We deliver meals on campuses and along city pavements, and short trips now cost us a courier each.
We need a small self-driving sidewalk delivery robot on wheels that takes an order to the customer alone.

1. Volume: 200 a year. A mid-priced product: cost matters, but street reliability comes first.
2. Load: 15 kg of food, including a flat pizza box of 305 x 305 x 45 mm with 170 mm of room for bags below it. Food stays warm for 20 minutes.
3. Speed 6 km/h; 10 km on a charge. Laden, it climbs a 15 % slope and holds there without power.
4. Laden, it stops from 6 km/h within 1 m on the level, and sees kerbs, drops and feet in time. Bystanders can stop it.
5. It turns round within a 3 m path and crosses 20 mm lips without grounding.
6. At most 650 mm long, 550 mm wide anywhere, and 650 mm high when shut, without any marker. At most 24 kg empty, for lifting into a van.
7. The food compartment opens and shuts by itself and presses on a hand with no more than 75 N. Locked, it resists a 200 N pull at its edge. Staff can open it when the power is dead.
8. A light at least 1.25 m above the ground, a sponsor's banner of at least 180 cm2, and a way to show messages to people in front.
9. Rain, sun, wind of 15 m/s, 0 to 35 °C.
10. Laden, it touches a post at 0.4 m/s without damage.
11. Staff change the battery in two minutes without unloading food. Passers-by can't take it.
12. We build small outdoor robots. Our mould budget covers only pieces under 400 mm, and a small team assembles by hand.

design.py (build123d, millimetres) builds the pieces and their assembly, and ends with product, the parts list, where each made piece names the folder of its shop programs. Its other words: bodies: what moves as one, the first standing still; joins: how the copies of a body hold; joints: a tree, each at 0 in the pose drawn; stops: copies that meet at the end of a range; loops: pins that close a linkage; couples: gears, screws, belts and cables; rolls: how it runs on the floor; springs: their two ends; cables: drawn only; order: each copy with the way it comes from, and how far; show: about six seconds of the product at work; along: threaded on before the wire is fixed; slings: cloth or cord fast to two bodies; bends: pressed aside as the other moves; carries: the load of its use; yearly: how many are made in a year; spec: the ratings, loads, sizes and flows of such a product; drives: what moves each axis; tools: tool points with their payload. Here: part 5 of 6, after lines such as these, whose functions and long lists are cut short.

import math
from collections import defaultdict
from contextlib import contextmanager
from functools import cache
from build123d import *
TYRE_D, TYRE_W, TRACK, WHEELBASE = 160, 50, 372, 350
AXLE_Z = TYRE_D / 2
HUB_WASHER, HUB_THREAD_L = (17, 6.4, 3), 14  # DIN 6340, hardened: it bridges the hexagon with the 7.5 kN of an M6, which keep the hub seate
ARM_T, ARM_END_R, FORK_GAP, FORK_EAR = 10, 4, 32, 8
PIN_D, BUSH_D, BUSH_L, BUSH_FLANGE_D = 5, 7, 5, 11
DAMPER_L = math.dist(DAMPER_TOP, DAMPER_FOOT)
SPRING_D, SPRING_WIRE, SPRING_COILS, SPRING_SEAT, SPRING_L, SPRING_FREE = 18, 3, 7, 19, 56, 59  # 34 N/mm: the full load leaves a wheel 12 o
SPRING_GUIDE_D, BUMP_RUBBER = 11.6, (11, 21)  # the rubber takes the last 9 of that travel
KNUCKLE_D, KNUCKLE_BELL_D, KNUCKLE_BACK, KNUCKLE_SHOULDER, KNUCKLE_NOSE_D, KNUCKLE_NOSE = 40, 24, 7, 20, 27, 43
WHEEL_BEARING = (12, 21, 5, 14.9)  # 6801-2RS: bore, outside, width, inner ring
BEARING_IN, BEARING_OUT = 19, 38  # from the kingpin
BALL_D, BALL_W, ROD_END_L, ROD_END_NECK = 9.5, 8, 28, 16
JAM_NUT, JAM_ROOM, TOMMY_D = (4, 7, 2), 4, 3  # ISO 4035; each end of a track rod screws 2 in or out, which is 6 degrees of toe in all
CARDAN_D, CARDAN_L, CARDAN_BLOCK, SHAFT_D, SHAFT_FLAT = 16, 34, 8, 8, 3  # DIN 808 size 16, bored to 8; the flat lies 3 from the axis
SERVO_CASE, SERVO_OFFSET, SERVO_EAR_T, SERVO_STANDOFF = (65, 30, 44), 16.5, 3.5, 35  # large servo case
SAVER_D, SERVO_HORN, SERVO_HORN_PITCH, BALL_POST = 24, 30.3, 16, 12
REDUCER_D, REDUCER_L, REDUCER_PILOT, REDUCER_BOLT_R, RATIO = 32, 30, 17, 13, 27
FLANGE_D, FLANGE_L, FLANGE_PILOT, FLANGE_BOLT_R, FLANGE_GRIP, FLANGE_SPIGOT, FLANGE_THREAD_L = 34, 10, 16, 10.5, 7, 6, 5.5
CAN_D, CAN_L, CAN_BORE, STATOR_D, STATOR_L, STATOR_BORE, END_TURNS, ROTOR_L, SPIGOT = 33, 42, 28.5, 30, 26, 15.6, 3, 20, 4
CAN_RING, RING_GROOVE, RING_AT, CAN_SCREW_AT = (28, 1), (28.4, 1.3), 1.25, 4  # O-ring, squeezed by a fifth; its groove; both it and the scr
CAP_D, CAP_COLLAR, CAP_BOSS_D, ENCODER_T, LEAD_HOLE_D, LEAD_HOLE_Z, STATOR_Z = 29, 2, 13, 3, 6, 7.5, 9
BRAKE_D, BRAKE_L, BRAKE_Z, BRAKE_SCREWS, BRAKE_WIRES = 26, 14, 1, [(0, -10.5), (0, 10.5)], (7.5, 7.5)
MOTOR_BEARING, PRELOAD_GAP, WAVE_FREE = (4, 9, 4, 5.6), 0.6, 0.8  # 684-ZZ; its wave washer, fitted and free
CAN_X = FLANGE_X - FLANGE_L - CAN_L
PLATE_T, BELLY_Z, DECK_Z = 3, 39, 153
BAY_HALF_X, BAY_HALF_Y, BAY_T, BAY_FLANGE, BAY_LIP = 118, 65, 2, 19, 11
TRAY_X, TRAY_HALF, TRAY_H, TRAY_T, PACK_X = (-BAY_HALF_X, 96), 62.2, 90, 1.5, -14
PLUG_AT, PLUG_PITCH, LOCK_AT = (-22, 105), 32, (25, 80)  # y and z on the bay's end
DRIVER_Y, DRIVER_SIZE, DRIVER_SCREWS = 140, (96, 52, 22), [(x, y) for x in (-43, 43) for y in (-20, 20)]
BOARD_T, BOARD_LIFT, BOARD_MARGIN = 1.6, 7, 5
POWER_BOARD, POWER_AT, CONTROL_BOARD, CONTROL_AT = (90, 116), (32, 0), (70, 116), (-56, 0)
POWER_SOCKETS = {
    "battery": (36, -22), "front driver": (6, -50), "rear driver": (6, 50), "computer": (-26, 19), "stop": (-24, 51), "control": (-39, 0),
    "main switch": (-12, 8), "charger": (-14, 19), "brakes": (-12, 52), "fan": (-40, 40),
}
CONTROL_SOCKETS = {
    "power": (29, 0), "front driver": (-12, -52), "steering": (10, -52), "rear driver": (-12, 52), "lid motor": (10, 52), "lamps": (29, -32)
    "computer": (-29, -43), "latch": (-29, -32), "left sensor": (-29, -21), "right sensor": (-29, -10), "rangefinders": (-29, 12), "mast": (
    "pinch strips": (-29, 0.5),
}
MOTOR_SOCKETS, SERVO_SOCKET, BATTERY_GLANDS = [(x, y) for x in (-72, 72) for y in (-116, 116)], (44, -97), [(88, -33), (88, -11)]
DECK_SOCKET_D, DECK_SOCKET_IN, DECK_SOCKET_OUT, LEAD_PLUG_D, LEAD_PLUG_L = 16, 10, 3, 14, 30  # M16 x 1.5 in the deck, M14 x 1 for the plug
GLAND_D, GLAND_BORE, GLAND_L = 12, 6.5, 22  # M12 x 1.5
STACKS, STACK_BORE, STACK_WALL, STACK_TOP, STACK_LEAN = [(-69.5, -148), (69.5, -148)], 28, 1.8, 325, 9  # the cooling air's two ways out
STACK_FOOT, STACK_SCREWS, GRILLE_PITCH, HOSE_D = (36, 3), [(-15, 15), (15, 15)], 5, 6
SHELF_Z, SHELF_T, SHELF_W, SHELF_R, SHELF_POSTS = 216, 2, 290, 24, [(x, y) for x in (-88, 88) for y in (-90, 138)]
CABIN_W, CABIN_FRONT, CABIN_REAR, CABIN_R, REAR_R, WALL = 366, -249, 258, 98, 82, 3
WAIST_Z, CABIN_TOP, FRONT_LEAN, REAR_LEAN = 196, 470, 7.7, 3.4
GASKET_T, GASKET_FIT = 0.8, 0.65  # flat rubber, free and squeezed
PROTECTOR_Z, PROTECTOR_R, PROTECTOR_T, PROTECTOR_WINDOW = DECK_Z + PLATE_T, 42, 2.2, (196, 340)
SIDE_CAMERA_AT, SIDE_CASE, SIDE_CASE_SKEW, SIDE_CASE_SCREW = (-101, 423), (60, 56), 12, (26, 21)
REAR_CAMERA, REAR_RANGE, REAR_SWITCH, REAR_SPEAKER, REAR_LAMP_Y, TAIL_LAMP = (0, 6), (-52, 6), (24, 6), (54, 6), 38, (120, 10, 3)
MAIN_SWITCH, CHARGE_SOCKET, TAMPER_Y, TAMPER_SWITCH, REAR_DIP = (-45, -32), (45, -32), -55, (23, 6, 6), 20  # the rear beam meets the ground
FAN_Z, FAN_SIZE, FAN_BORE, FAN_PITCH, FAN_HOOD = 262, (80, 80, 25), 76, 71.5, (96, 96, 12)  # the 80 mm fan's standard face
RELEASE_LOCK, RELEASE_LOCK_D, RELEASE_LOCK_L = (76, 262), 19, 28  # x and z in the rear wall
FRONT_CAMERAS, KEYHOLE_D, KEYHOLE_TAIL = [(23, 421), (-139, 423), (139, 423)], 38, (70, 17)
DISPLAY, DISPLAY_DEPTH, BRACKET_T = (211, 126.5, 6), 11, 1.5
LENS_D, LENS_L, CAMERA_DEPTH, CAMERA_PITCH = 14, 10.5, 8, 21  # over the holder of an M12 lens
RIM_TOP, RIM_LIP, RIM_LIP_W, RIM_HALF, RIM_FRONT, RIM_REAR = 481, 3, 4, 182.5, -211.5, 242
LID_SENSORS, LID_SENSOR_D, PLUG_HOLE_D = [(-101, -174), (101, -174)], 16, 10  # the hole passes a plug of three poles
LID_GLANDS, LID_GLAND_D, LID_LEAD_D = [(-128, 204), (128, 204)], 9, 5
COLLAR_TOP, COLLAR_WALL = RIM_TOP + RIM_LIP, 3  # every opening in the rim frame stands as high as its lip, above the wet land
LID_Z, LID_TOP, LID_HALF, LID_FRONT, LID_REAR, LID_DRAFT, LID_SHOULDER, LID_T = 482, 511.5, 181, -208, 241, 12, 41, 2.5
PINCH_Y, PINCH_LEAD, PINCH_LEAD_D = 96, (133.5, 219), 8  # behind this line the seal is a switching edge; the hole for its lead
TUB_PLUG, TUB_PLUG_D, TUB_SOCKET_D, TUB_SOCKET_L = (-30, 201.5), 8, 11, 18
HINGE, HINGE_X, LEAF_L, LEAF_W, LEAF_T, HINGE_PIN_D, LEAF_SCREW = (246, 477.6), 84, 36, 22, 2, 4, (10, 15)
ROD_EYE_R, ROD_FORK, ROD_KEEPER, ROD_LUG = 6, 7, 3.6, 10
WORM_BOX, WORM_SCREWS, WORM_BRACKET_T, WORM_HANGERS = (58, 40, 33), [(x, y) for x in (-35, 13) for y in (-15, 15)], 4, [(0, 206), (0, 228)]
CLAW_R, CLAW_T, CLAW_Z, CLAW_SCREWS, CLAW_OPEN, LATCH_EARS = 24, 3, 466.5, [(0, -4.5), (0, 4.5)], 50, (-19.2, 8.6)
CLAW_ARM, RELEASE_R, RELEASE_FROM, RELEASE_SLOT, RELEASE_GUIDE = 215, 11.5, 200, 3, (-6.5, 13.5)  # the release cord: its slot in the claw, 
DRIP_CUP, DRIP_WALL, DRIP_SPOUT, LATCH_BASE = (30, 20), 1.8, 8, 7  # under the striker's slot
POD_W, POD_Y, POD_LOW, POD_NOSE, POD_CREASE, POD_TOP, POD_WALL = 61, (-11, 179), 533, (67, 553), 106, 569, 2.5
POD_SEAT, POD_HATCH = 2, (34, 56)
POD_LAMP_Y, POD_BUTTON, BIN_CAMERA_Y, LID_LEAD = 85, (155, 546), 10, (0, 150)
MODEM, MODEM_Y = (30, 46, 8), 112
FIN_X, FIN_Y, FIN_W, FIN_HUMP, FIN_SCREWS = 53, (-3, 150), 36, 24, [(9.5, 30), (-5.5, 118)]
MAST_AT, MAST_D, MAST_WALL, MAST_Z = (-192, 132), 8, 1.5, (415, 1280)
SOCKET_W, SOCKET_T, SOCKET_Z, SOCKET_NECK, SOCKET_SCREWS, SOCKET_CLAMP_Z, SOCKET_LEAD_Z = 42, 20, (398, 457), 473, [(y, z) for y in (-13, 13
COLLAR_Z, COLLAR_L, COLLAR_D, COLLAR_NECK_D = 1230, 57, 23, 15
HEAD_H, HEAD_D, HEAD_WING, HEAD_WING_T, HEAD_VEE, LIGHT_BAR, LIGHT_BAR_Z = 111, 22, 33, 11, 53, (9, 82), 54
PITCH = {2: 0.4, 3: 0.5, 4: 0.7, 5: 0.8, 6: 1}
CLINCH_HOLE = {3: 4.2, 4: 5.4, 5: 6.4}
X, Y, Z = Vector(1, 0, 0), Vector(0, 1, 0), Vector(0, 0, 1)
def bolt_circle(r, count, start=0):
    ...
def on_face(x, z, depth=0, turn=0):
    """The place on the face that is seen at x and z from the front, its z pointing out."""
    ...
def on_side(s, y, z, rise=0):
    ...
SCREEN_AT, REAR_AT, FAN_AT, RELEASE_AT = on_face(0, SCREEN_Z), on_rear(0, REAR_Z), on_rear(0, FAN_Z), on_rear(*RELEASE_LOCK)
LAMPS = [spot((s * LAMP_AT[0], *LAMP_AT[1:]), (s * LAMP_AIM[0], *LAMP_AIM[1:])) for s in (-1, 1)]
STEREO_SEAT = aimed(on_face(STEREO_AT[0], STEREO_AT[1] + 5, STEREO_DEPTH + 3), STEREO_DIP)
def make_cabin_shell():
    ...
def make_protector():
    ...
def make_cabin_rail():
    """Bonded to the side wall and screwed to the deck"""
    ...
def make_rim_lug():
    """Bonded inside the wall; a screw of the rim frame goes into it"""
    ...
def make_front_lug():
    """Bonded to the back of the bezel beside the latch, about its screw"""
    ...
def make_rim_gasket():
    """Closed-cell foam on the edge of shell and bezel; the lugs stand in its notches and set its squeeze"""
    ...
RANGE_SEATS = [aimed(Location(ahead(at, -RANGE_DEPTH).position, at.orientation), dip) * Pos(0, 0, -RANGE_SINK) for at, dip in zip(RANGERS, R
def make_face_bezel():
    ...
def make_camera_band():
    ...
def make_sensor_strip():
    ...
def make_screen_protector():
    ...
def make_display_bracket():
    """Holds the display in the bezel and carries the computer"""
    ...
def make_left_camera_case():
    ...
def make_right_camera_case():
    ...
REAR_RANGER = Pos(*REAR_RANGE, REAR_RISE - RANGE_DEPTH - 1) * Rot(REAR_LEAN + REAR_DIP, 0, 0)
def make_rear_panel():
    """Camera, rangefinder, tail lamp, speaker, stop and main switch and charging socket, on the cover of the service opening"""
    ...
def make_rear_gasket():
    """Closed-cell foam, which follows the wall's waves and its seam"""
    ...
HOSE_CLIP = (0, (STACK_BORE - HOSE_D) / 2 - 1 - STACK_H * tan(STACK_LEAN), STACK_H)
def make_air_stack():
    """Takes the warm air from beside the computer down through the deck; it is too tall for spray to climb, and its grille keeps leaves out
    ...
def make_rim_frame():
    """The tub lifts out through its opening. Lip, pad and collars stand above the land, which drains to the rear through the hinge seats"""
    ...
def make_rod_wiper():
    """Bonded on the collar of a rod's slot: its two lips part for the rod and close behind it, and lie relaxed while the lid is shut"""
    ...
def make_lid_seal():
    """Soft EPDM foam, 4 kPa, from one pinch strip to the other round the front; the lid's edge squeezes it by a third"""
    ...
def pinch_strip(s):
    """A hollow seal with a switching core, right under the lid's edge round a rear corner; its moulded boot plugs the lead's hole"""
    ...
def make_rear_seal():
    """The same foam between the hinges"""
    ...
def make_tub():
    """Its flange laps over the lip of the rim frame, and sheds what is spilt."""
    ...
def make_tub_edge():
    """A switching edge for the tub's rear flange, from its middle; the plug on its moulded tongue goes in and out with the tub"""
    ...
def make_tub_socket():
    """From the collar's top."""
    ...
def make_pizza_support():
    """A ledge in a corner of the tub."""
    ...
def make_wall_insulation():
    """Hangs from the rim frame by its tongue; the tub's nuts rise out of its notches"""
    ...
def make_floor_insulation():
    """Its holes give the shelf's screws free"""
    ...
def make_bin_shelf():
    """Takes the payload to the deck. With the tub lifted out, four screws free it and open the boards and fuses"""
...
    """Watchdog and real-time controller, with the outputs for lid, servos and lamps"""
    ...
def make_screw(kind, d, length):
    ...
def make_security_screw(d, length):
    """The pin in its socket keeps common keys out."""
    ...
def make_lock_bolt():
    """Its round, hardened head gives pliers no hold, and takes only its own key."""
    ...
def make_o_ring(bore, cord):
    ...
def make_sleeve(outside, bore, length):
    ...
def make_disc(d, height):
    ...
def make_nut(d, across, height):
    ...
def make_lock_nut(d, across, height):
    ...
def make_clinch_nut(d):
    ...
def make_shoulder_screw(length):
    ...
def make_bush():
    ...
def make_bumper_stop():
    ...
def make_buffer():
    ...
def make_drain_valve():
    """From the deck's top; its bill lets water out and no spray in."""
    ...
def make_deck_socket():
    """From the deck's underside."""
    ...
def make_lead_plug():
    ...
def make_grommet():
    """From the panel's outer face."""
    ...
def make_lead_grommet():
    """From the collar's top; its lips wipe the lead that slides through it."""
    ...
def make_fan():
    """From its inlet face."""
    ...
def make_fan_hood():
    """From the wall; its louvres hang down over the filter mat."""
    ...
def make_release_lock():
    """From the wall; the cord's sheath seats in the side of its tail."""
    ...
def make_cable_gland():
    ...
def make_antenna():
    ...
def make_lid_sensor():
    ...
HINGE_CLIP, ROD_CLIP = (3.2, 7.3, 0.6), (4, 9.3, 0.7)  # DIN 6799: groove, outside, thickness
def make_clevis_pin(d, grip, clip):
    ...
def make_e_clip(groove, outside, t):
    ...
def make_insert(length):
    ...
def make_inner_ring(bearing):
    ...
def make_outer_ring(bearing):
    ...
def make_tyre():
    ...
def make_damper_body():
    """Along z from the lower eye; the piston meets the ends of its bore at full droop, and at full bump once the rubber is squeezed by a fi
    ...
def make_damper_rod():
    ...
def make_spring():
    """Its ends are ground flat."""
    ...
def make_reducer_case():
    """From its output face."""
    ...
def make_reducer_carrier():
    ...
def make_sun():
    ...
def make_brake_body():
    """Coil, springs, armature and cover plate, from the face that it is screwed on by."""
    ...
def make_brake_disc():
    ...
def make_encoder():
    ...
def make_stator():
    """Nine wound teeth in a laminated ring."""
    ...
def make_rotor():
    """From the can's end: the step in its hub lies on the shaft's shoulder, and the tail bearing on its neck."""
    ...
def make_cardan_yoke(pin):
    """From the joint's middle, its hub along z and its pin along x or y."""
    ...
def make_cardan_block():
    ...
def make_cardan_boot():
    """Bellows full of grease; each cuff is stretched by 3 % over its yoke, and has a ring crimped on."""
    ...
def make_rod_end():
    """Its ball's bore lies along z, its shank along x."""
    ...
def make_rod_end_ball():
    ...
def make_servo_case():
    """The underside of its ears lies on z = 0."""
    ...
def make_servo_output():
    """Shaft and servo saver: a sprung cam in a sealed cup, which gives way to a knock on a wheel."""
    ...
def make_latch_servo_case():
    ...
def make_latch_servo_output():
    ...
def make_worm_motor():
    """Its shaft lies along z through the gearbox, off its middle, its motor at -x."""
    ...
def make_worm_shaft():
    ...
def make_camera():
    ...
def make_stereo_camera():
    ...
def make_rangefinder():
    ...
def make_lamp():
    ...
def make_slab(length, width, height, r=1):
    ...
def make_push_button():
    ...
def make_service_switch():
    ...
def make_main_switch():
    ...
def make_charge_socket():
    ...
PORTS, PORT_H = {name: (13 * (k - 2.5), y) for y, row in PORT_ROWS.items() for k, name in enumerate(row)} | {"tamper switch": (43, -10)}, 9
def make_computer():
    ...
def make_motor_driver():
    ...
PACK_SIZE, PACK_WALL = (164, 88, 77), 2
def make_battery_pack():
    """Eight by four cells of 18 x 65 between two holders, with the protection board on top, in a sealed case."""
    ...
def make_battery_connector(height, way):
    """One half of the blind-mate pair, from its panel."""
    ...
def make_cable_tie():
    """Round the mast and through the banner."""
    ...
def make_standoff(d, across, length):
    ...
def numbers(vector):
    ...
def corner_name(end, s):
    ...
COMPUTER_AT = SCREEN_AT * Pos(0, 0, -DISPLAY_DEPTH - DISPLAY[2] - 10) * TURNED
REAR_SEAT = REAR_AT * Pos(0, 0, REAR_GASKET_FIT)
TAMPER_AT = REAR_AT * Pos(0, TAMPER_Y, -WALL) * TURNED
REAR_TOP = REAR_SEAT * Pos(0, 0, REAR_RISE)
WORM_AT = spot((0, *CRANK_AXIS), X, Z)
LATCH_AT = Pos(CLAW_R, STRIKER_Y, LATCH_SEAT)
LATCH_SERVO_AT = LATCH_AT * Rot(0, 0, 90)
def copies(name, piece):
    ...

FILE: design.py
# Electrics
# 14.8 V, 33 A peak: pack (protection board, fuse, thermistor) > blind-mate connector > two cores of 4 mm2 > 30 A blade fuse on the power board, which rides out the peak.
#   The charging socket on the rear panel feeds the pack through a 7 A fuse (16.8 V, 5 A).
#   Drive rail, behind the contactor:
#     a 15 A fuse to each dual driver (limited to 12 A), which feeds two wheel motors (4 A, 13 A peak phase current) and reads their encoders,
#       through one hybrid cable and deck socket a motor; in service it brakes by regeneration;
#     a 5 A fuse to the steering servo (4 A), by way of the control board and a deck socket.
#   The coils of contactor and brake relay lie in series with the stop switch on the rear panel and the watchdog's output, and drop together for
#     a stop, a hang, a blown fuse or a flat pack. The controller reads the stop switch; once that is released it waits for the precharge and
#     for a reset before it closes them.
#   Behind a 10 A fuse and the key-operated main switch, 7 A at the lowest cell voltage: the converter, and the computer (20 W, and 21 W at its sockets).
# 12 V, 3.1 A, from a converter that holds it from 9 to 36 V in, and a 4 A fuse on the power board: two headlamps, pod lamp, tail lamp and mast
#   lamps (low-side switches on the control board, 0.8 A in all), the control board's regulator, the two coils, and the fan (0.25 A).
#   Behind the stop switch and the brake relay's contact, by a lead of its own to each driver's safety input: the four brake coils (0.2 A each)
#     and the drivers' gate supply. The drive rail feeds neither, so turning motors can't keep a brake lifted, and with the bridges dead
#     they can't pump that rail above their own 13 V.
#   Behind a high-side switch that stop switch and watchdog open together with the contactor: the lid motor (H-bridge, limited to 0.8 A,
#     with encoder) and a 5 V regulator for the latch servo (0.7 A), which run in turn.
# 5 V, 4.2 A, from the computer's sockets, one for each lead: display, stereo camera, six cameras, speaker, and the modem in the pod,
#   whose hub takes the bin camera, the positioning receiver and the pod's button. The tamper switch goes to the computer's switch input.
# 5 V, 1 A, regulator on the control board: its controller, six rangefinders on one bus, two lid sensors, and the three switching edges,
#   whose end resistors show a broken lead.
# CAN joins computer, control board and drivers, which terminate it; two coaxial leads join the modem to the antennas in the fins.
# On the control board each CAN plug has a TVS array, and the plugs of CAN, latch and lid sensors differ in series and pitch.
# The leads of mast, lid sensors, pinch strips, tub socket and lid have a plug of their own, under 8 across (the sensors' under 10), which passes their holes; the grommets are slit.
CABLES = []


def cable(d, *stops, finish="black rubber"):
    """Stops are points or places; a body's name among them holds those that follow."""
    body, run = "frame", []
    for stop in stops:
        if isinstance(stop, str):
            body = stop
        else:
            run.append((body, stop.position if isinstance(stop, Location) else Vector(stop)))
    ways = [(run[min(k + 1, len(run) - 1)][1] - p).normalized() if k == 0 else (p - run[k - 1][1]).normalized() for k, (_, p) in enumerate(run)]
    ways = [(a + b).normalized() for a, b in zip(ways, [*ways[1:], ways[-1]])]
    CABLES.append({"d": d, "finish": finish, "through": [[body, numbers(p), numbers(w)] for (body, p), w in zip(run, ways)]})


def socket(at, sockets, name, lift=0):
    """Where a plug stands on one of the two boards, or so much above it."""
    return (at[0] + sockets[name][0], at[1] + sockets[name][1], DECK_Z + PLATE_T + BOARD_LIFT + BOARD_T + lift)


def power(name):
    return [socket(POWER_AT, POWER_SOCKETS, name, lift) for lift in (0, 16)]


def control(name):
    return [socket(CONTROL_AT, CONTROL_SOCKETS, name, lift) for lift in (0, 16)]


def port(name):
    """Into one of the computer's sockets, from behind."""
    return [COMPUTER_AT * Pos(*PORTS[name], z) for z in (26, BOARD_T + PORT_H)]


def behind(seat, depth, free=12):
    """Out of the back of a module."""
    return [seat * Pos(0, 0, -depth), seat * Pos(0, 0, -depth - free)]


def wire_chassis():
    top, (py, pz) = DECK_Z + PLATE_T, PLUG_AT
    above, below_plug = DECK_Z + DECK_SOCKET_IN, DECK_Z - DECK_SOCKET_OUT - LEAD_PLUG_L
    for s, (gx, gy), colour in zip((-1, 1), BATTERY_GLANDS, ("black rubber", "red rubber")):
        cable(4, "battery", (PACK_X + PACK_SIZE[0] / 2, py + 3 * s, pz), (TRAY_X[1], py + 3 * s, pz), finish=colour)
        plug = [Vector(p) + Y * 3.6 * s for p in power("battery")]
        below = [(111, py + 5 * s, pz + 6), (110, py + 6 * s, 122), (100, gy, 133), (gx + 2, gy, 139), (gx, gy, DECK_Z - 5)]
        cable(4, *below, (gx, gy, top + GLAND_L), (gx - 1, gy, 192), (gx - 10, py + 7 * s, 204), plug[1] + Z * 12, *plug[::-1], finish=colour)
    for e, name in ((-1, "front driver"), (1, "rear driver")):
        plug = lambda s, y: [(s * 41, e * (DRIVER_Y + y), top + 15), (s * 43, e * (DRIVER_Y + y), top + 29)]
        cable(5, *power(name), (38, e * 84, 200), (42, e * 116, 199), *plug(1, -8)[::-1], finish="red rubber")
        cable(3, *control(name), (-54, e * 84, 194), (-44, e * 116, 194), *plug(-1, -8)[::-1])
        cable(3, *power("brakes"), (4, 52 + e * 28, 198), (-18, e * 104, 200), (-38, e * 128, 198), *plug(-1, -2)[::-1], finish="red rubber")
        for s in (-1, 1):
            (x, y), lead_x = (s * MOTOR_SOCKETS[-1][0], e * MOTOR_SOCKETS[-1][1]), s * (CAN_X + LEAD_HOLE_Z)
            corner = corner_name("front" if e < 0 else "rear", -s * e)
            can = [(lead_x, e * (WHEELBASE / 2 - r), AXLE_Z) for r in (30, CAN_D / 2, STATOR_D / 2 - 2)]
            cable(5, *plug(s, 6), (s * 58, e * 136, 196), (x, y + e * 3, 182), (x, y, above))
            cable(5, (x, y, below_plug), (x - s, y - e, 106), (lead_x + s * 5, e * 123, 86), f"{corner} upright", *can)
    x, y = SERVO_SOCKET
    cable(4, (SERVO_CASE[0] / 2 - SERVO_OFFSET, SERVO_AT[1], 144), (26, SERVO_AT[1], 139), (29, SERVO_AT[1], 120), (32, y - 5, 106), (x - 3, y - 1, 106), (x, y, below_plug))
    cable(4, (x, y, above), (x - 2, y + 1, 175), (26, y + 8, 186), (-20, -72, 190), *control("steering")[::-1])
    cable(4, *power("control"), (-16, 0, 194), *control("power")[::-1])

def wire_face():
    cable(5, *power("computer"), (12, -10, 202), (26, -100, 207), (32, -138, 212), (36, -154, 250), (36, -158, 316), *port("power"))
    cable(3, *control("computer"), (-66, -76, 204), (-34, -134, 208), (-36, -154, 250), (-36, -158, 316), *port("CAN"))
    cable(2, SCREEN_AT * Pos(70, 20, -DISPLAY_DEPTH - DISPLAY[2]), SCREEN_AT * Pos(70, 20, -34), SCREEN_AT * Pos(52, 28, -56), SCREEN_AT * Pos(22, 27, -62), *port("display"))
    cable(3, *behind(STEREO_SEAT, 20), (-30, -160, 400), *port("stereo camera"))
    for (x, z), name in zip(FRONT_CAMERAS, ("middle", "right", "left")):
        cable(3, *behind(on_face(x, z, CAMERA_DEPTH), 5), (x * 0.7, -166, 396), *port(f"{name} camera"))
    for s, hand in ((-1, "right"), (1, "left")):
        y, z = SIDE_CAMERA_AT
        cable(3, on_side(s, y, z - 3, -WALL - 5), (s * 173, y - 4, z - 16), (s * 170, y - 24, z - 34), (s * 146, -158, 380), (s * 80, -166, 370), *port(f"{hand} side camera"))
        cable(2.5, *behind(LAMPS[s > 0], 6), (s * 112, -164, 270), (s * 100, -142, 208), (s * 30 - 40, -90, 200), *control("lamps")[::-1])
    rangers = [behind(at, 5, 9) for at in sorted(RANGE_SEATS, key=lambda at: at.position.X)]
    for a, b in zip(rangers, rangers[1:]):
        cable(2.5, *a, (a[1].position + b[1].position) / 2 + Y * 10, *b[::-1])
    cable(2.5, *rangers[2], (-10, -160, 208), (-36, -100, 204), *control("rangefinders")[::-1])
    forward = [(-96, -152, 420), (-100, -156, 260), (-96, -136, 206), (-76, -84, 198)]
    cable(2.5, LATCH_SERVO_AT * Pos(6.1, 0, -12), (19, -152, 439), (-10, -151, 439), (-60, -153, 442), *forward, *control("latch")[::-1])
    left, right = [[(x, y, RIM_TOP - 4), (x, y, CABIN_TOP - 8)] for x, y in LID_SENSORS[::-1]]
    cable(2, *left, (84, -160, 450), (30, -154, 436), (-60, -154, 434), *[Vector(p) + X * 4 for p in forward], *control("left sensor")[::-1])
    cable(2, *right, *[Vector(p) - X * 4 for p in forward], *control("right sensor")[::-1])


def wire_rear():
    def down(x):
        """Down behind the bin and forward under its shelf."""
        return [(x, 212, 330), (x, 206, 236), (x, 168, 206), (x * 0.3 - 40, 90, 202)]

    def to_computer(s, name):
        return [(s * 150, 200, 400), (s * 168, 168, 372), (s * 173, 130, 360), (s * 173, 90, 356), (s * 173, -60, 352), (s * 173, -100, 352), (s * 166, -134, 351), (s * 146, -156, 350), (s * 80, -166, 356), *port(name)]

    tail = WORM_AT * Pos(-46 - WORM_BOX[0], 0, 0)
    cable(4, tail, tail * Pos(-20, 0, 0), *down(0)[1:], *control("lid motor")[::-1])
    cable(3, REAR_TOP * Pos(REAR_CAMERA[0] + 5, REAR_CAMERA[1], -CAMERA_DEPTH - 3.5), REAR_TOP * Pos(16, REAR_CAMERA[1] - 18, -17), (-40, 232, 381), (-110, 214, 380), *to_computer(-1, "rear camera"))
    cable(2, REAR_TOP * Pos(*REAR_SPEAKER, -7.5), REAR_TOP * Pos(REAR_SPEAKER[0] + 6, REAR_SPEAKER[1] - 8, -24), (-96, 222, 386), *to_computer(-1, "speaker"))
    cable(2.5, *behind(REAR_SEAT * REAR_RANGER, 5, 9), (66, 224, 380), *down(66), *control("rear")[::-1])
    cable(2, TAMPER_AT * Pos(-TAMPER_SWITCH[0] / 2, 0, 3), (40, 242, 337), (104, 228, 350), (148, 204, 362), *to_computer(1, "tamper switch")[2:])
    cable(2.5, FAN_AT * Pos(24, -FAN_SIZE[1] / 2, -20), (-24, 232, 210), (-24, 200, 203), *down(-24)[2:3], (-14, 90, 202), *power("fan")[::-1])
    for s in (-1, 1):
        x, y = s * PINCH_LEAD[0], PINCH_LEAD[1]
        cable(2.5, (x, y, RIM_TOP - 8), (x, y, 456), (s * 128, 226, 400), (s * 104, 220, 352), *down(s * 84), *control("pinch strips")[::-1])
    x, y = TUB_PLUG
    cable(2.5, (x, y, COLLAR_TOP - TUB_SOCKET_L), (x, y, 452), (x, y, 396), *down(-43), *control("pinch strips")[::-1])
    cable(2, *behind(REAR_TOP * Pos(0, REAR_LAMP_Y), 1, 10), (20, 242, 424), (34, 234, 384), (32, 220, 356), *down(34), *control("rear")[::-1])
    cable(3, *behind(REAR_TOP * Pos(*REAR_SWITCH), 17, 8), (-32, 222, 370), *down(-34)[:3], (4, 90, 204), *power("stop")[::-1])
    for at, depth, x, name in ((MAIN_SWITCH, 24, 52, "main switch"), (CHARGE_SOCKET, 20, -52, "charger")):
        cable(5, *behind(REAR_TOP * Pos(*at), depth, 10), *down(x)[:3], (20 + x / 5, 70, 204), *power(name)[::-1], finish="red rubber")
    x, y = MAST_AT
    mast = [(x, y, COLLAR_Z + COLLAR_L + 30), (x, y, MAST_Z[1]), (x, y, MAST_Z[0] + 30), (x, y, MAST_Z[0]), (x + 6, y, SOCKET_LEAD_Z - 1), (x + 13, y, SOCKET_LEAD_Z - 3)]
    bar = (x, y - 2.5, COLLAR_Z + COLLAR_L + LIGHT_BAR_Z)
    cable(3, bar, *mast, (x + 19, y + 5, 400), (-166, 178, 380), (-120, 208, 350), *down(-100)[:3], (-104, 132, 202), (-96, 70, 200), *control("mast")[::-1])
    cable(2, Vector(bar) + Z * 10, (x, y, bar[2] + 24), (x, y, COLLAR_Z + COLLAR_L + HEAD_H - 1.5))

    def modem(x, y):
        return [(x, MODEM_Y + y, LID_TOP + MODEM[2] + z) for z in (7, 0)]

    lamp = POD_LAMP * Pos(0, 0, -12)
    for (x, y), s in zip(LID_GLANDS, (-1, 1)):
        hole = COVER_HOLES[s > 0][0].position
        riser = [(s * 12, 152, 494), (s * 4, LID_LEAD[1], 506), (s * 4, LID_LEAD[1] - 3, 522)]
        inside = [hole + X * s * 14, hole - X * s * 8, (s * 36, 156, 491), *riser]
        # A loop of 70 under the rim frame; the open lid draws 47 of it through the hole. The lead passes over the tub's switching edge
        slack = [(s * 146, 204, 388), (s * 120, 212, 372), (s * 96, 216, 392), (s * 98, 214, 428), (s * 122, 206, 450), (x, y, 464), (x, y, COLLAR_TOP + 1), "lid", (s * 126, 190, 496), (s * 122, 178, 494), (s * 104, 162, 494)]
        if s > 0:
            cable(LID_LEAD_D, *to_computer(s, "modem")[:0:-1], *slack, *inside, *modem(4, 16))
        else:
            cable(LID_LEAD_D, *control("lid"), *down(-76)[::-1], (-120, 208, 345), (-152, 200, 366), *slack, *inside, (-4, 120, 538), lamp * Pos(0, 0, -10), lamp)
        fin = [(s * FIN_X, FIN_LEADS[0][1], z) for z in (LID_TOP, LID_TOP - 8)]
        cable(2, "lid", *fin, (s * 57, 104, 492), (s * 58, 126, 489), (s * 46, 144, 490), *riser, *modem(s * 11, 18))
    cable(3, "lid", *modem(0, -16)[::-1], (2, 70, 524), (2, 30, 523), (0, BIN_CAMERA_Y + 5, LID_TOP + 9.5))
    cable(3, "lid", *modem(8, 4)[::-1], (4, 132, 542), (0, 137, POD_TOP - POD_SEAT + GASKET_FIT - 9))
    cable(2, "lid", *modem(-8, 6)[::-1], (-4, 146, 540), *behind(POD_BUTTON_AT, 16, 6)[::-1])


def lay_release_cord():
    """A Bowden cord of 1 x 19 stainless strand, its lined sheath bonded along the left wall. Without power a key in the rear wall pulls it 10 with 16 N: its nipple turns
    the claw open, and the lid lifts against its clutch, which frees the tub, the boards and the fuses. The lock's spring pushes it back"""
    guide = lambda x: LATCH_AT * Pos(x, *RELEASE_GUIDE)
    nipple = lambda z: LATCH_AT * Rot(0, 0, RELEASE_FROM + CLAW_OPEN) * Pos(RELEASE_R, 0, z)
    cable(RELEASE_SLOT - 0.4, nipple(RELEASE_GUIDE[1] - 1.5), nipple(CLAW_Z + CLAW_T - LATCH_SEAT), finish="stainless steel")
    cable(1.5, nipple(RELEASE_GUIDE[1]), guide(12), guide(19), finish="stainless steel")
    wall = [(80, -170, 452), (116, -168, 410), (142, -158, 350), (166, -134, 337), *[(175, y, 335) for y in range(-100, 141, 40)], (170, 168, 332), (154, 202, 312), (130, 224, 278)]
    cable(3, guide(19), guide(30), *wall, *[RELEASE_AT * Pos(-RELEASE_LOCK_D / 2 - x, 0, 4 - RELEASE_LOCK_L) for x in (16, 0, -5)])


def lay_drip_hose():
    """Silicone hose 6 x 4, stretched over the spout of the latch's cup; it drains into the right air stack, and so to the road"""
    spout, clip = LATCH_AT * Pos(-CLAW_R, 0, -LATCH_BASE - DRIP_SPOUT), Pos(*STACKS[0], PROTECTOR_Z) * Pos(*HOSE_CLIP)
    cable(HOSE_D, spout, spout * Pos(0, 0, -8), (-18, -156, 402), (-54, -154, 376), *[clip * Pos(0, 0, z) for z in (18, 0, -12)], finish="white rubber")


wire_chassis()
wire_face()
wire_rear()
lay_release_cord()
lay_drip_hose()


if __name__ == "__main__":
    assembly = Compound(children=[
        *copies("Deck", make_deck()),  # Deck
        *copies("Clinch nut M5", make_clinch_nut(5)),  # Clinch nut M5
        *copies("Clinch standoff", make_sleeve(CLINCH_HOLE[3], 3, PLATE_T + BOARD_LIFT)),  # Clinch standoff
        *copies("Cable gland", make_cable_gland()),  # Cable gland
        *copies("Gland nut", make_nut(GLAND_D, 17, 5)),  # Gland nut
        *copies("Deck socket", make_deck_socket()),  # Deck socket
        *copies("Socket nut", make_nut(DECK_SOCKET_D, 19, 4)),  # Socket nut
        *copies("Lead plug", make_lead_plug()),  # Lead plug
        *copies("Drain valve", make_drain_valve()),  # Drain valve
        *copies("Shelf standoff", make_standoff(4, 7, SHELF_Z - DECK_Z - PLATE_T)),  # Shelf standoff
        *copies("Button screw M4x10", make_screw("ISO7380", 4, 10)),  # Button screw M4x10
        *copies("Bay wall", make_bay_wall()),  # Bay wall
        *copies("Clinch nut M4", make_clinch_nut(4)),  # Clinch nut M4
        *copies("Bay end", make_bay_end()),  # Bay end
        *copies("Battery plug", make_battery_connector(9.7, 1)),  # Battery plug
        *copies("Button screw M3x6", make_screw("ISO7380", 3, 6)),  # Button screw M3x6
        *copies("Countersunk screw M4x8", make_screw("ISO10642", 4, 8)),  # Countersunk screw M4x8
        *copies("Bulkhead", make_bulkhead()),  # Bulkhead
        *copies("Bumper post", make_bumper_post()),  # Bumper post
        *copies("Rear post", make_rear_post()),  # Rear post
        *copies("Bumper beam", make_bumper_beam()),  # Bumper beam
        *copies("Buffer", make_buffer()),  # Buffer
        *copies("Cap screw M4x40", make_screw("ISO4762", 4, 40)),  # Cap screw M4x40
        *copies("Cap screw M5x16", make_screw("ISO4762", 5, 16)),  # Cap screw M5x16
        *copies("Countersunk screw M4x12", make_screw("ISO10642", 4, 12)),  # Countersunk screw M4x12
        *copies("Arm", make_arm()),  # Arm
        *copies("Bush", make_bush()),  # Bush
        *copies("Pivot screw", make_shoulder_screw(FORK_GAP + FORK_EAR)),  # Pivot screw
        *copies("Reducer case", make_reducer_case()),  # Reducer case
        *copies("Reducer carrier", make_reducer_carrier()),  # Reducer carrier
        *copies("Reducer sun", make_sun()),  # Reducer sun
        *copies("Motor flange", make_motor_flange()),  # Motor flange
        *copies("Cap screw M3x12", make_screw("ISO4762", 3, 12)),  # Cap screw M3x12
        *copies("Can O-ring", make_o_ring(*CAN_RING)),  # Can O-ring
        *copies("Motor bearing outer ring", make_outer_ring(MOTOR_BEARING)),  # Motor bearing outer ring
        *copies("Motor bearing inner ring", make_inner_ring(MOTOR_BEARING)),  # Motor bearing inner ring
        *copies("Rotor shaft", make_rotor_shaft()),  # Rotor shaft
        *copies("Motor can", make_motor_can()),  # Motor can
        *copies("Stator", make_stator()),  # Stator
        *copies("Rotor", make_rotor()),  # Rotor
        *copies("Motor cap", make_motor_cap()),  # Motor cap
        *copies("Wave washer", make_sleeve(8.9, 7.1, WAVE_FREE)),  # Wave washer
        *copies("Brake body", make_brake_body()),  # Brake body
        *copies("Brake disc", make_brake_disc()),  # Brake disc
        *copies("Cap screw M2x20", make_screw("ISO4762", 2, 20)),  # Cap screw M2x20
        *copies("Can screw", make_screw("ISO10642", 2, 6)),  # Can screw
        *copies("Encoder magnet", make_disc(4, 2)),  # Encoder magnet
        *copies("Encoder", make_encoder()),  # Encoder
        *copies("Upright", make_upright()),  # Upright
        *copies("Countersunk screw M3x10", make_screw("ISO10642", 3, 10)),  # Countersunk screw M3x10
        *copies("Cardan input yoke", make_cardan_yoke(X)),  # Cardan input yoke
        *copies("Cardan block", make_cardan_block()),  # Cardan block
        *copies("Cardan output yoke", make_cardan_yoke(Y)),  # Cardan output yoke
        *copies("Cardan boot", make_cardan_boot()),  # Cardan boot
        *copies("Knuckle", make_knuckle()),  # Knuckle
        *copies("Wheel bearing outer ring", make_outer_ring(WHEEL_BEARING)),  # Wheel bearing outer ring
        *copies("Wheel bearing inner ring", make_inner_ring(WHEEL_BEARING)),  # Wheel bearing inner ring
        *copies("Stub axle", make_stub_axle()),  # Stub axle
        *copies("Bearing spacer", make_sleeve(14.9, 12.1, BEARING_OUT - BEARING_IN - WHEEL_BEARING[2])),  # Bearing spacer
        *copies("Steering arm", make_steering_arm()),  # Steering arm
        *copies("Kingpin", make_shoulder_screw(6)),  # Kingpin
        *copies("Button screw M4x8", make_screw("ISO7380", 4, 8)),  # Button screw M4x8
        *copies("Damper stud", make_damper_stud()),  # Damper stud
        *copies("Damper body", make_damper_body()),  # Damper body
        *copies("Damper rod", make_damper_rod()),  # Damper rod
        *copies("Spring", make_spring()),  # Spring
        *copies("Bump rubber", make_sleeve(BUMP_RUBBER[0], 4, BUMP_RUBBER[1])),  # Bump rubber
        *copies("Button screw M5x25", make_screw("ISO7380", 5, 25)),  # Button screw M5x25
        *copies("Toe plate", make_toe_plate()),  # Toe plate
        *copies("Servo standoff", make_standoff(4, 7, SERVO_STANDOFF)),  # Servo standoff
        *copies("Steering servo", make_servo_case()),  # Steering servo
        *copies("Steering servo horn", make_servo_output()),  # Steering servo horn
        *copies("Servo lever", make_servo_lever()),  # Servo lever
        *copies("Ball post", make_sleeve(8, 4.3, BALL_POST)),  # Ball post
        *copies("Button screw M4x30", make_screw("ISO7380", 4, 30)),  # Button screw M4x30
        *copies("Rod end", make_rod_end()),  # Rod end
        *copies("Rod end ball", make_rod_end_ball()),  # Rod end ball
        *copies("Left-hand rod end", make_rod_end()),  # Left-hand rod end
        *copies("Left-hand rod end ball", make_rod_end_ball()),  # Left-hand rod end ball
        *copies("Jam nut", make_nut(*JAM_NUT)),  # Jam nut
        *copies("Left-hand jam nut", make_nut(*JAM_NUT)),  # Left-hand jam nut
        *copies("Button screw M4x16", make_screw("ISO7380", 4, 16)),  # Button screw M4x16
        *copies("Lock nut M4", make_lock_nut(4, 7, 5)),  # Lock nut M4
        *copies("Track rod", make_track_rod()),  # Track rod
        *copies("Belly plate", make_belly_plate()),  # Belly plate
        *copies("Front bumper", make_front_bumper()),  # Front bumper
        *copies("Button screw M4x12", make_screw("ISO7380", 4, 12)),  # Button screw M4x12
        *copies("Bumper stop", make_bumper_stop()),  # Bumper stop
        *copies("Hub shim", make_sleeve(14.9, 12.1, HUB_SEAT - KNUCKLE_NOSE)),  # Hub shim
        *copies("Rim", make_rim()),  # Rim
        *copies("Tyre", make_tyre()),  # Tyre
        *copies("Tyre ring", make_tyre_ring()),  # Tyre ring
        *copies("Hub", make_hub()),  # Hub
        *copies("Cap screw M4x10", make_screw("ISO4762", 4, 10)),  # Cap screw M4x10
        *copies("Hub washer", make_sleeve(*HUB_WASHER)),  # Hub washer
        *copies("Button screw M6x16", make_screw("ISO7380", 6, 16)),  # Button screw M6x16
        *copies("Cap screw M5x10", make_screw("ISO4762", 5, 10)),  # Cap screw M5x10
        *copies("Rear bumper", make_rear_bumper()),  # Rear bumper
        *copies("Motor driver", make_motor_driver()),  # Motor driver
        *copies("Cap screw M3x6", make_screw("ISO4762", 3, 6)),  # Cap screw M3x6
        *copies("Power board", make_power_board()),  # Power board
        *copies("Control board", make_control_board()),  # Control board
        *copies("Protector", make_protector()),  # Protector
        *copies("Air stack", make_air_stack()),  # Air stack
        *copies("Cabin shell", make_cabin_shell()),  # Cabin shell
        *copies("Tamper switch", make_slab(*TAMPER_SWITCH)),  # Tamper switch
        *copies("Fan hood", make_fan_hood()),  # Fan hood
        *copies("Fan", make_fan()),  # Fan
        *copies("Cap screw M4x35", make_screw("ISO4762", 4, 35)),  # Cap screw M4x35
        *copies("Release lock", make_release_lock()),  # Release lock
        *copies("Release lock nut", make_nut(RELEASE_LOCK_D, 22, 3)),  # Release lock nut
        *copies("Button screw M3x20", make_screw("ISO7380", 3, 20)),  # Button screw M3x20
        *copies("Cabin rail", make_cabin_rail()),  # Cabin rail
        *copies("Rim lug", make_rim_lug()),  # Rim lug
        *copies("Front lug", make_front_lug()),  # Front lug
        *copies("Rim gasket", make_rim_gasket()),  # Rim gasket
        *copies("Wall insert", make_insert(WALL)),  # Wall insert
        *copies("Insert", make_insert(4)),  # Insert
        *copies("Left camera case", make_left_camera_case()),  # Left camera case
        *copies("Camera", make_camera()),  # Camera
        *copies("Tapping screw 2.2x6.5", make_screw("TAPPING", 2.2, 6.5)),  # Tapping screw 2.2x6.5
        *copies("Right camera case", make_right_camera_case()),  # Right camera case
        *copies("Mast socket", make_mast_socket()),  # Mast socket
        *copies("Tapping screw 4.2x13", make_screw("TAPPING", 4.2, 13)),  # Tapping screw 4.2x13
        *copies("Face bezel", make_face_bezel()),  # Face bezel
        *copies("Screen protector", make_screen_protector()),  # Screen protector
        *copies("Camera band", make_camera_band()),  # Camera band
        *copies("Rangefinder", make_rangefinder()),  # Rangefinder
        *copies("Lamp", make_lamp()),  # Lamp
        *copies("Stereo camera", make_stereo_camera()),  # Stereo camera
        *copies("Display", make_slab(*DISPLAY)),  # Display
        *copies("Display bracket", make_display_bracket()),  # Display bracket
        *copies("Computer", make_computer()),  # Computer
        *copies("Tapping screw 2.9x9.5", make_screw("TAPPING", 2.9, 9.5)),  # Tapping screw 2.9x9.5
        *copies("Sensor strip", make_sensor_strip()),  # Sensor strip
        *copies("Rim frame", make_rim_frame()),  # Rim frame
        *copies("Worm motor", make_worm_motor()),  # Worm motor
        *copies("Worm motor shaft", make_worm_shaft()),  # Worm motor shaft
        *copies("Lid motor bracket", make_lid_motor_bracket()),  # Lid motor bracket
        *copies("Lid crank", make_lid_crank()),  # Lid crank
        *copies("Set screw M4x6", make_screw("ISO4026", 4, 6)),  # Set screw M4x6
        *copies("Countersunk screw M4x16", make_screw("ISO10642", 4, 16)),  # Countersunk screw M4x16
        *copies("Latch bracket", make_latch_bracket()),  # Latch bracket
        *copies("Latch servo", make_latch_servo_case()),  # Latch servo
        *copies("Latch servo horn", make_latch_servo_output()),  # Latch servo horn
        *copies("Tapping screw 2.2x9.5", make_screw("TAPPING", 2.2, 9.5)),  # Tapping screw 2.2x9.5
        *copies("Latch claw", make_latch_claw()),  # Latch claw
        *copies("Horn screw", make_screw("ISO10642", 2, 6)),  # Horn screw
        *copies("Countersunk screw M3x16", make_screw("ISO10642", 3, 16)),  # Countersunk screw M3x16
        *copies("Hinge leaf", make_hinge_leaf()),  # Hinge leaf
        *copies("Button screw M3x12", make_screw("ISO7380", 3, 12)),  # Button screw M3x12
        *copies("Lock nut M3", make_lock_nut(3, 5.5, 4)),  # Lock nut M3
        *copies("Lid sensor", make_lid_sensor()),  # Lid sensor
        *copies("Wall insulation", make_wall_insulation()),  # Wall insulation
        *copies("Lid seal", make_lid_seal()),  # Lid seal
        *copies("Rear seal", make_rear_seal()),  # Rear seal
        *copies("Left pinch strip", pinch_strip(1)),  # Left pinch strip
        *copies("Right pinch strip", pinch_strip(-1)),  # Right pinch strip
        *copies("Rod wiper", make_rod_wiper()),  # Rod wiper
        *copies("Lead grommet", make_lead_grommet()),  # Lead grommet
        *copies("Bin shelf", make_bin_shelf()),  # Bin shelf
        *copies("Floor insulation", make_floor_insulation()),  # Floor insulation
        *copies("Tub", make_tub()),  # Tub
        *copies("Tub edge", make_tub_edge()),  # Tub edge
        *copies("Tub socket", make_tub_socket()),  # Tub socket

        *copies("Pizza support", make_pizza_support()),  # Pizza support
        *copies("Button screw M3x8", make_screw("ISO7380", 3, 8)),  # Button screw M3x8
        *copies("Nut", make_nut(3, 5.5, 2.4)),  # Nut
        *copies("Lid", make_lid()),  # Lid
        *copies("Lid bracket", make_lid_bracket()),  # Lid bracket
        *copies("Lid rod", make_lid_rod()),  # Lid rod
        *copies("Rod pin", make_clevis_pin(PIN_D, 2 * ROD_LUG, ROD_CLIP)),  # Rod pin
        *copies("Rod clip", make_e_clip(*ROD_CLIP)),  # Rod clip
        *copies("Cap screw M2x12", make_screw("ISO4762", 2, 12)),  # Cap screw M2x12
        *copies("Left lid stay", lid_stay(1)),  # Left lid stay
        *copies("Right lid stay", lid_stay(-1)),  # Right lid stay
        *copies("Striker block", make_striker_block()),  # Striker block
        *copies("Striker plate", make_striker_plate()),  # Striker plate
        *copies("Striker", make_striker()),  # Striker
        *copies("Modem", make_slab(*MODEM)),  # Modem
        *copies("Pod", make_pod()),  # Pod
        *copies("Push button", make_push_button()),  # Push button
        *copies("Push button nut", make_nut(12, 14, 2)),  # Push button nut
        *copies("Pod gasket", make_pod_gasket()),  # Pod gasket
        *copies("Pod cover", make_pod_cover()),  # Pod cover
        *copies("Positioning receiver", make_slab(30, 30, 9)),  # Positioning receiver
        *copies("Antenna", make_antenna()),  # Antenna
        *copies("Left fin", make_left_fin()),  # Left fin
        *copies("Right fin", make_right_fin()),  # Right fin
        *copies("Lid cover", make_lid_cover()),  # Lid cover
        *copies("Grommet", make_grommet()),  # Grommet
        *copies("Tapping screw 2.9x13", make_screw("TAPPING", 2.9, 13)),  # Tapping screw 2.9x13
        *copies("Hinge pin", make_clevis_pin(HINGE_PIN_D, LEAF_L, HINGE_CLIP)),  # Hinge pin
        *copies("Hinge clip", make_e_clip(*HINGE_CLIP)),  # Hinge clip
        *copies("Crank pin", make_shoulder_screw(6)),  # Crank pin
        *copies("Rear gasket", make_rear_gasket()),  # Rear gasket
        *copies("Rear panel", make_rear_panel()),  # Rear panel
        *copies("Tamper magnet", make_slab(*TAMPER_SWITCH)),  # Tamper magnet
        *copies("Security screw", make_security_screw(3, 8)),  # Security screw
        *copies("Tail lamp", make_slab(*TAIL_LAMP, 5)),  # Tail lamp
        *copies("Service switch", make_service_switch()),  # Service switch
        *copies("Service switch nut", make_nut(20, 23, 3)),  # Service switch nut
        *copies("Main switch", make_main_switch()),  # Main switch
        *copies("Charge socket", make_charge_socket()),  # Charge socket
        *copies("Panel nut", make_nut(20, 23, 3)),  # Panel nut
        *copies("Speaker", make_disc(28, 5)),  # Speaker
        *copies("Mast", make_mast()),  # Mast
        *copies("Mast collar", make_mast_collar()),  # Mast collar
        *copies("Lamp head", make_lamp_head()),  # Lamp head
        *copies("Light bar", make_slab(*LIGHT_BAR, 9, 2)),  # Light bar
        *copies("Beacon", make_disc(12.9, 1.5)),  # Beacon
        *copies("Pennant", make_pennant()),  # Pennant
        *copies("Banner", make_banner()),  # Banner
        *copies("Cable tie", make_cable_tie()),  # Cable tie
        *copies("Set screw M3x8", make_screw("ISO4026", 3, 8)),  # Set screw M3x8
        *copies("Battery handle", make_battery_handle()),  # Battery handle
        *copies("Handle foot", make_handle_foot()),  # Handle foot
        *copies("Handle nut", make_nut(6, 10, 5.2)),  # Handle nut
        *copies("Battery door", make_battery_door()),  # Battery door
        *copies("Battery tray", make_battery_tray()),  # Battery tray
        *copies("Drawer post", make_standoff(5, 8, BAY_HALF_X - BAY_T - TRAY_X[1])),  # Drawer post
        *copies("Button screw M5x10", make_screw("ISO7380", 5, 10)),  # Button screw M5x10
        *copies("Lock bolt", make_lock_bolt()),  # Lock bolt
        *copies("Battery socket", make_battery_connector(9.7, -1)),  # Battery socket
        *copies("Battery pack", make_battery_pack()),  # Battery pack
    ])


def made(name, material, finish, **words):
    return {name: {"folder": name.lower().replace(" ", "_"), "material": material, "finish": finish, **words}}


def bought(name, what, finish=None, material=None, grams=None, threads=None, **words):
    given = {"finish": finish, "material": material, "grams": grams, "threads": threads}
    return {name: {"bought": what, **{k: v for k, v in given.items() if v is not None}, **words}}


def thread(d, start, end, male=False, pitch=None):
    return {"male": male, "d": d, "pitch": pitch or PITCH[d], "from": numbers(start), "to": numbers(end)}


def standoff(name, d, across, length):
    ends = [thread(d, (0, 0, 0), (0, 0, 10)), thread(d, (0, 0, length), (0, 0, length - 10))]
    return bought(name, f"hexagon standoff M{d} x {length}, female-female, {across} across flats, aluminium", ANODISED, "aluminium", round(across**2 * length / 480), ends)


def shoulder_screw(name, length):
    return bought(name, f"shoulder screw 5 x {length}, M4, 12.9", "blackened steel", "alloy steel 12.9", round(2.5 + 0.154 * length, 1), [thread(4, (0, 0, 0), (0, 0, -8), True)])


SHEET, BAR, STAINLESS = "aluminium 5052-H32", "aluminium 6061-T6", "stainless steel 304"
BLACK, ANODISED, CYAN, ORANGE = "#232325 plastic", "#1c1c1e anodised", "#14A9FF paint", "#ff5a3c plastic"
REDUCER = "planetary gearbox reducer 32, 27:1, 5 N m peak, IP67, with lip seal at the output"
WHEEL_MOTOR = "frameless brushless motor 30 x 20, 9 slots, 6 poles, 14.8 V, 0.07 N m at 4 A, 0.23 N m at 13 A, 7000 rpm"
DAMPER = f"coil-over oil damper, {DAMPER_L:.0f} between eyes, with spring {SPRING_WIRE} x {SPRING_D} x {SPRING_FREE} and bump rubber"
BRAKE = f"spring-applied brake 0.06 N m, 12 V 2.4 W, bore 4 with flat, {BRAKE_D} x {BRAKE_L}"
STAY = "braided aramid cord 3, 3 kN, black, with a crimped stop at each end"
CARDAN = f"cardan joint {CARDAN_D} x {CARDAN_L}, bores 8 with flat, 8 N m"
ROD_END, LEFT_ROD_END = "rod end M4, male, bore 4, 2.5 kN", "rod end M4 left-hand, male, bore 4, 2.5 kN"
PINCH_STRIP = "anti-pinch switching edge 7 x 5, EPDM, 215 long, trips at 15 N, with 8k2 end resistor and moulded lead boot, IP67, 5 V 1 mA"
SMALL_SCREW = "countersunk screw M2 x 6, hexagon socket, stainless"
STEERING_SERVO = "large servo 65 x 30, brushless, steel gears, IP67, 9 to 17 V 4 A, 5 N m, 10 N m peak, with servo saver 8 N m"
LATCH_SERVO = "hobby servo micro 13 g, metal gears, IP67, 0.18 N m, 5 V 0.7 A, with aluminium horn"
WORM_MOTOR = "worm gear motor 12 V 1.2 A, 6 rpm, 3.5 N m, self-locking, double shaft 8, with slip clutch 1.5 N m and encoder on the output"

PIECES = {
    **made("Deck", SHEET, ANODISED),
    **made("Belly plate", SHEET, ANODISED),
    **made("Bay wall", SHEET, ANODISED),
    **made("Bay end", SHEET, ANODISED),
    **made("Battery tray", SHEET, ANODISED),
    **made("Battery door", SHEET, ANODISED),
    **made("Battery handle", STAINLESS, "stainless steel"),
    **made("Handle foot", BAR, ANODISED),
    **made("Bulkhead", BAR, ANODISED),
    **made("Bumper post", BAR, ANODISED),
    **made("Rear post", BAR, ANODISED),
    **made("Bumper beam", BAR, ANODISED),
    **made("Front bumper", "PC-ABS", BLACK),
    **made("Rear bumper", "PC-ABS", BLACK),
    **made("Arm", BAR, ANODISED),
    **made("Damper stud", BAR, "#14A9FF anodised"),
    **made("Upright", "aluminium 7075-T6", ANODISED),
    **made("Knuckle", BAR, ANODISED),
    **made("Steering arm", STAINLESS, "stainless steel"),
    **made("Toe plate", STAINLESS, "stainless steel"),
    **made("Servo lever", STAINLESS, "stainless steel"),
    **made("Track rod", BAR, ANODISED),
    **made("Stub axle", "alloy steel 42CrMo4", "blackened steel"),
    **made("Hub", BAR, "aluminium"),
    **made("Rim", BAR, ANODISED),
    **made("Tyre ring", BAR, "aluminium"),
    **made("Motor flange", BAR, "aluminium"),
    **made("Motor can", BAR, ANODISED),
    **made("Motor cap", BAR, ANODISED),
    **made("Rotor shaft", "stainless steel 303", "stainless steel"),
    **made("Power board", "FR4", "green"),
    **made("Control board", "FR4", "green"),
    **made("Protector", "ABS", "#1b1b1c plastic"),
    **made("Cabin shell", "ABS", "white paint"),
    **made("Cabin rail", SHEET, "aluminium"),
    **made("Rim lug", "PA12", "white plastic"),
    **made("Front lug", "PA12", "white plastic"),
    **made("Rim gasket", "foam", "black foam"),
    **made("Face bezel", "PC-ABS", BLACK),
    **made("Camera band", "PC-ABS", BLACK),
    **made("Sensor strip", "PC-ABS", BLACK),
    **made("Screen protector", "acrylic", "#55565a clear"),  # smoked; the screen shines through it
    **made("Display bracket", SHEET, "aluminium"),
    **made("Left camera case", "PA12", BLACK),
    **made("Right camera case", "PA12", BLACK),
    **made("Rear panel", "PA12", BLACK),
    **made("Rear gasket", "foam", "black foam"),
    **made("Bin shelf", SHEET, "aluminium"),
    **made("Tub", "ABS", "white plastic"),
    **made("Pizza support", "PA12", CYAN),
    **made("Wall insulation", "foam", "grey foam"),
    **made("Floor insulation", "foam", "grey foam"),
    **made("Rim frame", "ABS", BLACK),
    **made("Lid seal", "foam", "black foam"),
    **made("Rear seal", "foam", "black foam"),
    **made("Lid motor bracket", SHEET, "aluminium"),
    **made("Lid crank", "aluminium 7075-T6", "aluminium"),
    **made("Lid rod", BAR, "aluminium"),
    **made("Latch bracket", "PA12", "white plastic"),
    **made("Latch claw", STAINLESS, "stainless steel"),
    **made("Hinge leaf", STAINLESS, "stainless steel"),
    **made("Lid", "PC", "#161617 plastic"),
    **made("Lid bracket", "PA12", BLACK),
    **made("Lid cover", "ASA", BLACK),
    **made("Striker block", "PA12", BLACK),
    **made("Striker plate", STAINLESS, "stainless steel"),
    **made("Striker", STAINLESS, "stainless steel"),
    **made("Pod", "ASA", BLACK),
    **made("Pod cover", "ABS", BLACK),
    **made("Pod gasket", "rubber", "black rubber"),
    **made("Left fin", "ASA", BLACK),
    **made("Right fin", "ASA", BLACK),
    **made("Mast socket", "PA12", BLACK),
    **made("Mast collar", "PA12", "#ff5a3c paint"),
    **made("Lamp head", "PA12", BLACK),
    **made("Pennant", "PET", ORANGE, flexible=True),
    **made("Banner", "PC", "#5450b4 plastic", flexible=True),
    **made("Air stack", "PA12", "white plastic"),
    **made("Rod wiper", "rubber EPDM", "black rubber"),
    **bought("Mast", "pultruded glass-fibre tube 8 x 5, 865 long, black", BLACK, "glass fibre", 50),
    **bought("Tyre", "solid rubber tyre 160 x 50, for a rim of 88", "#303032 rubber", "rubber", 670),
    **bought("Reducer case", REDUCER, ANODISED, "steel", 110, [thread(3, (x, y, 0), (x, y, -6.5)) for x, y in bolt_circle(REDUCER_BOLT_R, 4, 45)] + [thread(3, (x, y, -REDUCER_L), (x, y, 6.5 - REDUCER_L)) for x, y in bolt_circle(FLANGE_BOLT_R, 3)]),
    **bought("Reducer carrier", REDUCER, "steel", "steel", 65),
    **bought("Reducer sun", REDUCER, "steel", "steel", 2),
    **bought("Stator", WHEEL_MOTOR, "copper", "electrical steel and copper", 75),
    **bought("Rotor", WHEEL_MOTOR, "nickel", "NdFeB", 22),
    **bought("Encoder", "magnetic encoder board 26, 14 bit, 5 V 15 mA, potted", BLACK, "FR4", 3),
    **bought("Brake body", BRAKE, "blackened steel", "steel", 32),
    **bought("Brake disc", BRAKE, "steel", "steel", 3),
    **bought("Wave washer", "wave washer for a 9 mm bearing, 8.9 x 7.1, 0.8 free, 8 N", "steel", "spring steel", 0.1, flexible=True),
    **bought("Can O-ring", f"ORING {CAN_RING[0]}x{CAN_RING[1]}", "black rubber", "rubber NBR"),
    **bought("Can screw", f"{SMALL_SCREW}, pre-coated with thread sealant", "stainless steel", "stainless steel", 0.2, [thread(2, (0, 0, -1.3), (0, 0, -6), True)]),
    **bought("Encoder magnet", "encoder magnet 4 x 2, N35SH, magnetised across its diameter", "nickel", "NdFeB", 0.2),
    **bought("Motor bearing inner ring", "BEARING 684"),
    **bought("Motor bearing outer ring", "BEARING 684"),
    **bought("Wheel bearing inner ring", "BEARING 6801"),
    **bought("Wheel bearing outer ring", "BEARING 6801"),
    **bought("Bearing spacer", "spacer sleeve 12.1 x 14.9 x 14", "steel", "steel", 6),
    **bought("Hub shim", "shim ring 12.1 x 14.9 x 1.5", "steel", "steel", 1),
    **bought("Hub washer", "thick hardened washer DIN 6340, 6.4 x 17 x 3, zinc flake", "zinc steel", "hardened steel 350 HV", 4.6),
    **bought("Cardan input yoke", CARDAN, "blackened steel", "steel", 13),
    **bought("Cardan block", CARDAN, "blackened steel", "steel", 4),
    **bought("Cardan output yoke", CARDAN, "blackened steel", "steel", 13),
    **bought("Cardan boot", "bellows boot for a cardan joint 16, 28 long, with two crimped clamping rings and grease", "black rubber", "rubber CR", 3),
    **bought("Bush", "flanged plain bush 5 x 7 x 5, flange 11, plastic", "dark grey plastic", "plastic", 0.2),
    **shoulder_screw("Pivot screw", 40),
    **shoulder_screw("Kingpin", 6),
    **bought("Damper body", DAMPER, CYAN, "aluminium", 16),
    **bought("Damper rod", DAMPER, CYAN, "steel", 10),
    **bought("Spring", DAMPER, "black paint", "spring steel", 20),
    **bought("Bump rubber", DAMPER, "black rubber", "rubber", 2),
    **bought("Rod end", ROD_END, "blackened steel", "steel", 6, [thread(4, (ROD_END_NECK, 0, 0), (ROD_END_L, 0, 0), True)]),
    **bought("Rod end ball", ROD_END, "steel", "steel", 2),
    **bought("Left-hand rod end", LEFT_ROD_END, "blackened steel", "steel", 6, [thread(4, (ROD_END_NECK, 0, 0), (ROD_END_L, 0, 0), True)]),
    **bought("Left-hand rod end ball", LEFT_ROD_END, "steel", "steel", 2),
    **bought("Jam nut", "ISO4035 M4", "stainless steel"),
    **bought("Left-hand jam nut", "thin nut M4 left-hand, 7 across flats, stainless", "stainless steel", "stainless steel", 0.5, [thread(4, (0, 0, 0), (0, 0, JAM_NUT[2]))]),
    **bought("Steering servo", STEERING_SERVO, ANODISED, "aluminium", 180),
    **bought("Steering servo horn", STEERING_SERVO, "aluminium", "steel", 35, [thread(4, (s * SERVO_HORN_PITCH / 2, 0, SERVO_HORN), (s * SERVO_HORN_PITCH / 2, 0, SERVO_HORN - 9)) for s in (-1, 1)]),
    **bought("Ball post", "spacer sleeve 4.3 x 8 x 12, stainless", "stainless steel", "stainless steel", 3.4),
    **bought("Latch servo", LATCH_SERVO, BLACK, "plastic", 12),
    **bought("Latch servo horn", LATCH_SERVO, "aluminium", "aluminium", 1, [thread(2, (x, y, CLAW_Z - LATCH_SEAT), (x, y, CLAW_Z - LATCH_SEAT - 4)) for x, y in CLAW_SCREWS]),
    **bought("Horn screw", SMALL_SCREW, "stainless steel", "stainless steel", 0.2, [thread(2, (0, 0, -1.3), (0, 0, -6), True)]),
    **bought("Worm motor", WORM_MOTOR, "zinc steel", "steel", 330, [thread(4, (x, y, WORM_BOX[2] / 2), (x, y, WORM_BOX[2] / 2 - 7)) for x, y in WORM_SCREWS]),
    **bought("Worm motor shaft", WORM_MOTOR, "steel", "steel", 60),
    **shoulder_screw("Crank pin", 6),
    **bought("Rod pin", "clevis pin 5 x 23 with groove, stainless", "stainless steel", "stainless steel", 4),
    **bought("Rod clip", "DIN6799 4"),
    **bought("Left lid stay", STAY, "black fabric", "aramid cord", 3, flexible=True),
    **bought("Right lid stay", STAY, "black fabric", "aramid cord", 3, flexible=True),
    **bought("Hinge pin", "clevis pin 4 x 39 with groove, nickel-plated brass", "nickel", "brass", 4),
    **bought("Hinge clip", "DIN6799 3.2"),
    **bought("Battery pack", "lithium-ion pack 4S8P 18650, 14.8 V 27 Ah, 60 A, with protection board, fuse and thermistor, in a sealed case", BLACK, "lithium-ion cells", 1850),
    **bought("Battery plug", "blind-mate battery plug, 2 poles, 60 A, polarised, gathers 2 mm, IP67", "yellow plastic", "nylon", 14, [thread(3, (s * PLUG_PITCH / 2, 0, 0), (s * PLUG_PITCH / 2, 0, 7)) for s in (-1, 1)]),
    **bought("Battery socket", "blind-mate battery socket, 2 poles, 60 A, polarised, gathers 2 mm, IP67", "yellow plastic", "nylon", 14, [thread(3, (s * PLUG_PITCH / 2, 0, 0), (s * PLUG_PITCH / 2, 0, 7)) for s in (-1, 1)]),
    **bought("Handle nut", "ISO4032 M6", "stainless steel"),
    **bought("Motor driver", "dual brushless motor driver 10 to 24 V, 2 x 15 A, encoder inputs, CAN, potted, with a 12 V safety input that alone feeds its gate drives and its two brake outputs", ANODISED, "aluminium", 140),
    **bought("Computer", "embedded GPU computer with fan, inertial unit, speaker amplifier and one switch input, 9 to 20 V, 20 W", "dark grey plastic", "FR4", 250),
    **bought("Display", "LCD panel 9 inch, 211 x 126.5 x 6, 5 V 3 W", "#4a4a4c plastic", "glass", 280),
    **bought("Camera", "camera module 1080p with IP67 M12 lens in a holder 14 across, USB, 5 V 0.2 A", "#101012 plastic", "plastic", 12),
    **bought("Stereo camera", "stereo depth camera, IP65, USB, 5 V 0.7 A", "#101012 plastic", "aluminium", 70),
    **bought("Rangefinder", "laser rangefinder module, IP65, 12 m, 5 V 0.1 A", "#55565a plastic", "plastic", 6),
    **bought("Lamp", "LED spot lamp 20, IP67, 12 V 2 W", "white plastic", "aluminium", 12),
    **bought("Tail lamp", "LED tail lamp strip 120 x 10, 12 V 1 W", "red plastic", "plastic", 5),
    **bought("Light bar", "LED light bar 82 x 9, 12 V 1.5 W", "white plastic", "plastic", 8),
    **bought("Beacon", "LED disc 13, 12 V 0.5 W", "white plastic", "plastic", 1),
    **bought("Speaker", "waterproof loudspeaker, 28 across, 8 ohm 2 W", "zinc steel", "steel", 6),
    **bought("Modem", "4G modem with USB hub and one switch input, 5 V 1 A", "dark grey plastic", "FR4", 22),
    **bought("Antenna", "4G blade antenna 64 x 38 on a self-adhesive foot, with lead", BLACK, "FR4", 8),
    **bought("Positioning receiver", "satellite positioning receiver with patch antenna 30 x 30, USB, 5 V 50 mA", "beige plastic", "ceramic", 20),
    **bought("Lid sensor", "time-of-flight proximity switch 16, 5 V 20 mA", "#101012 plastic", "plastic", 2),
    **bought("Push button", "panel push button 12 with guard, IP65, 24 V 1 A", "red plastic", "plastic", 5, [thread(12, (0, 0, 0), (0, 0, -12), True, 0.75)]),
    **bought("Push button nut", "panel nut M12 x 0.75", "nickel", "brass", 1, [thread(12, (0, 0, 0), (0, 0, 2), False, 0.75)]),
    **bought("Service switch", "latching stop switch 20, IP65, 24 V 3 A, normally closed", "red plastic", "plastic", 18, [thread(20, (0, 0, 0), (0, 0, -12), True, 1)]),
    **bought("Service switch nut", "panel nut M20 x 1", "nickel", "brass", 3, [thread(20, (0, 0, 0), (0, 0, 3), False, 1)]),
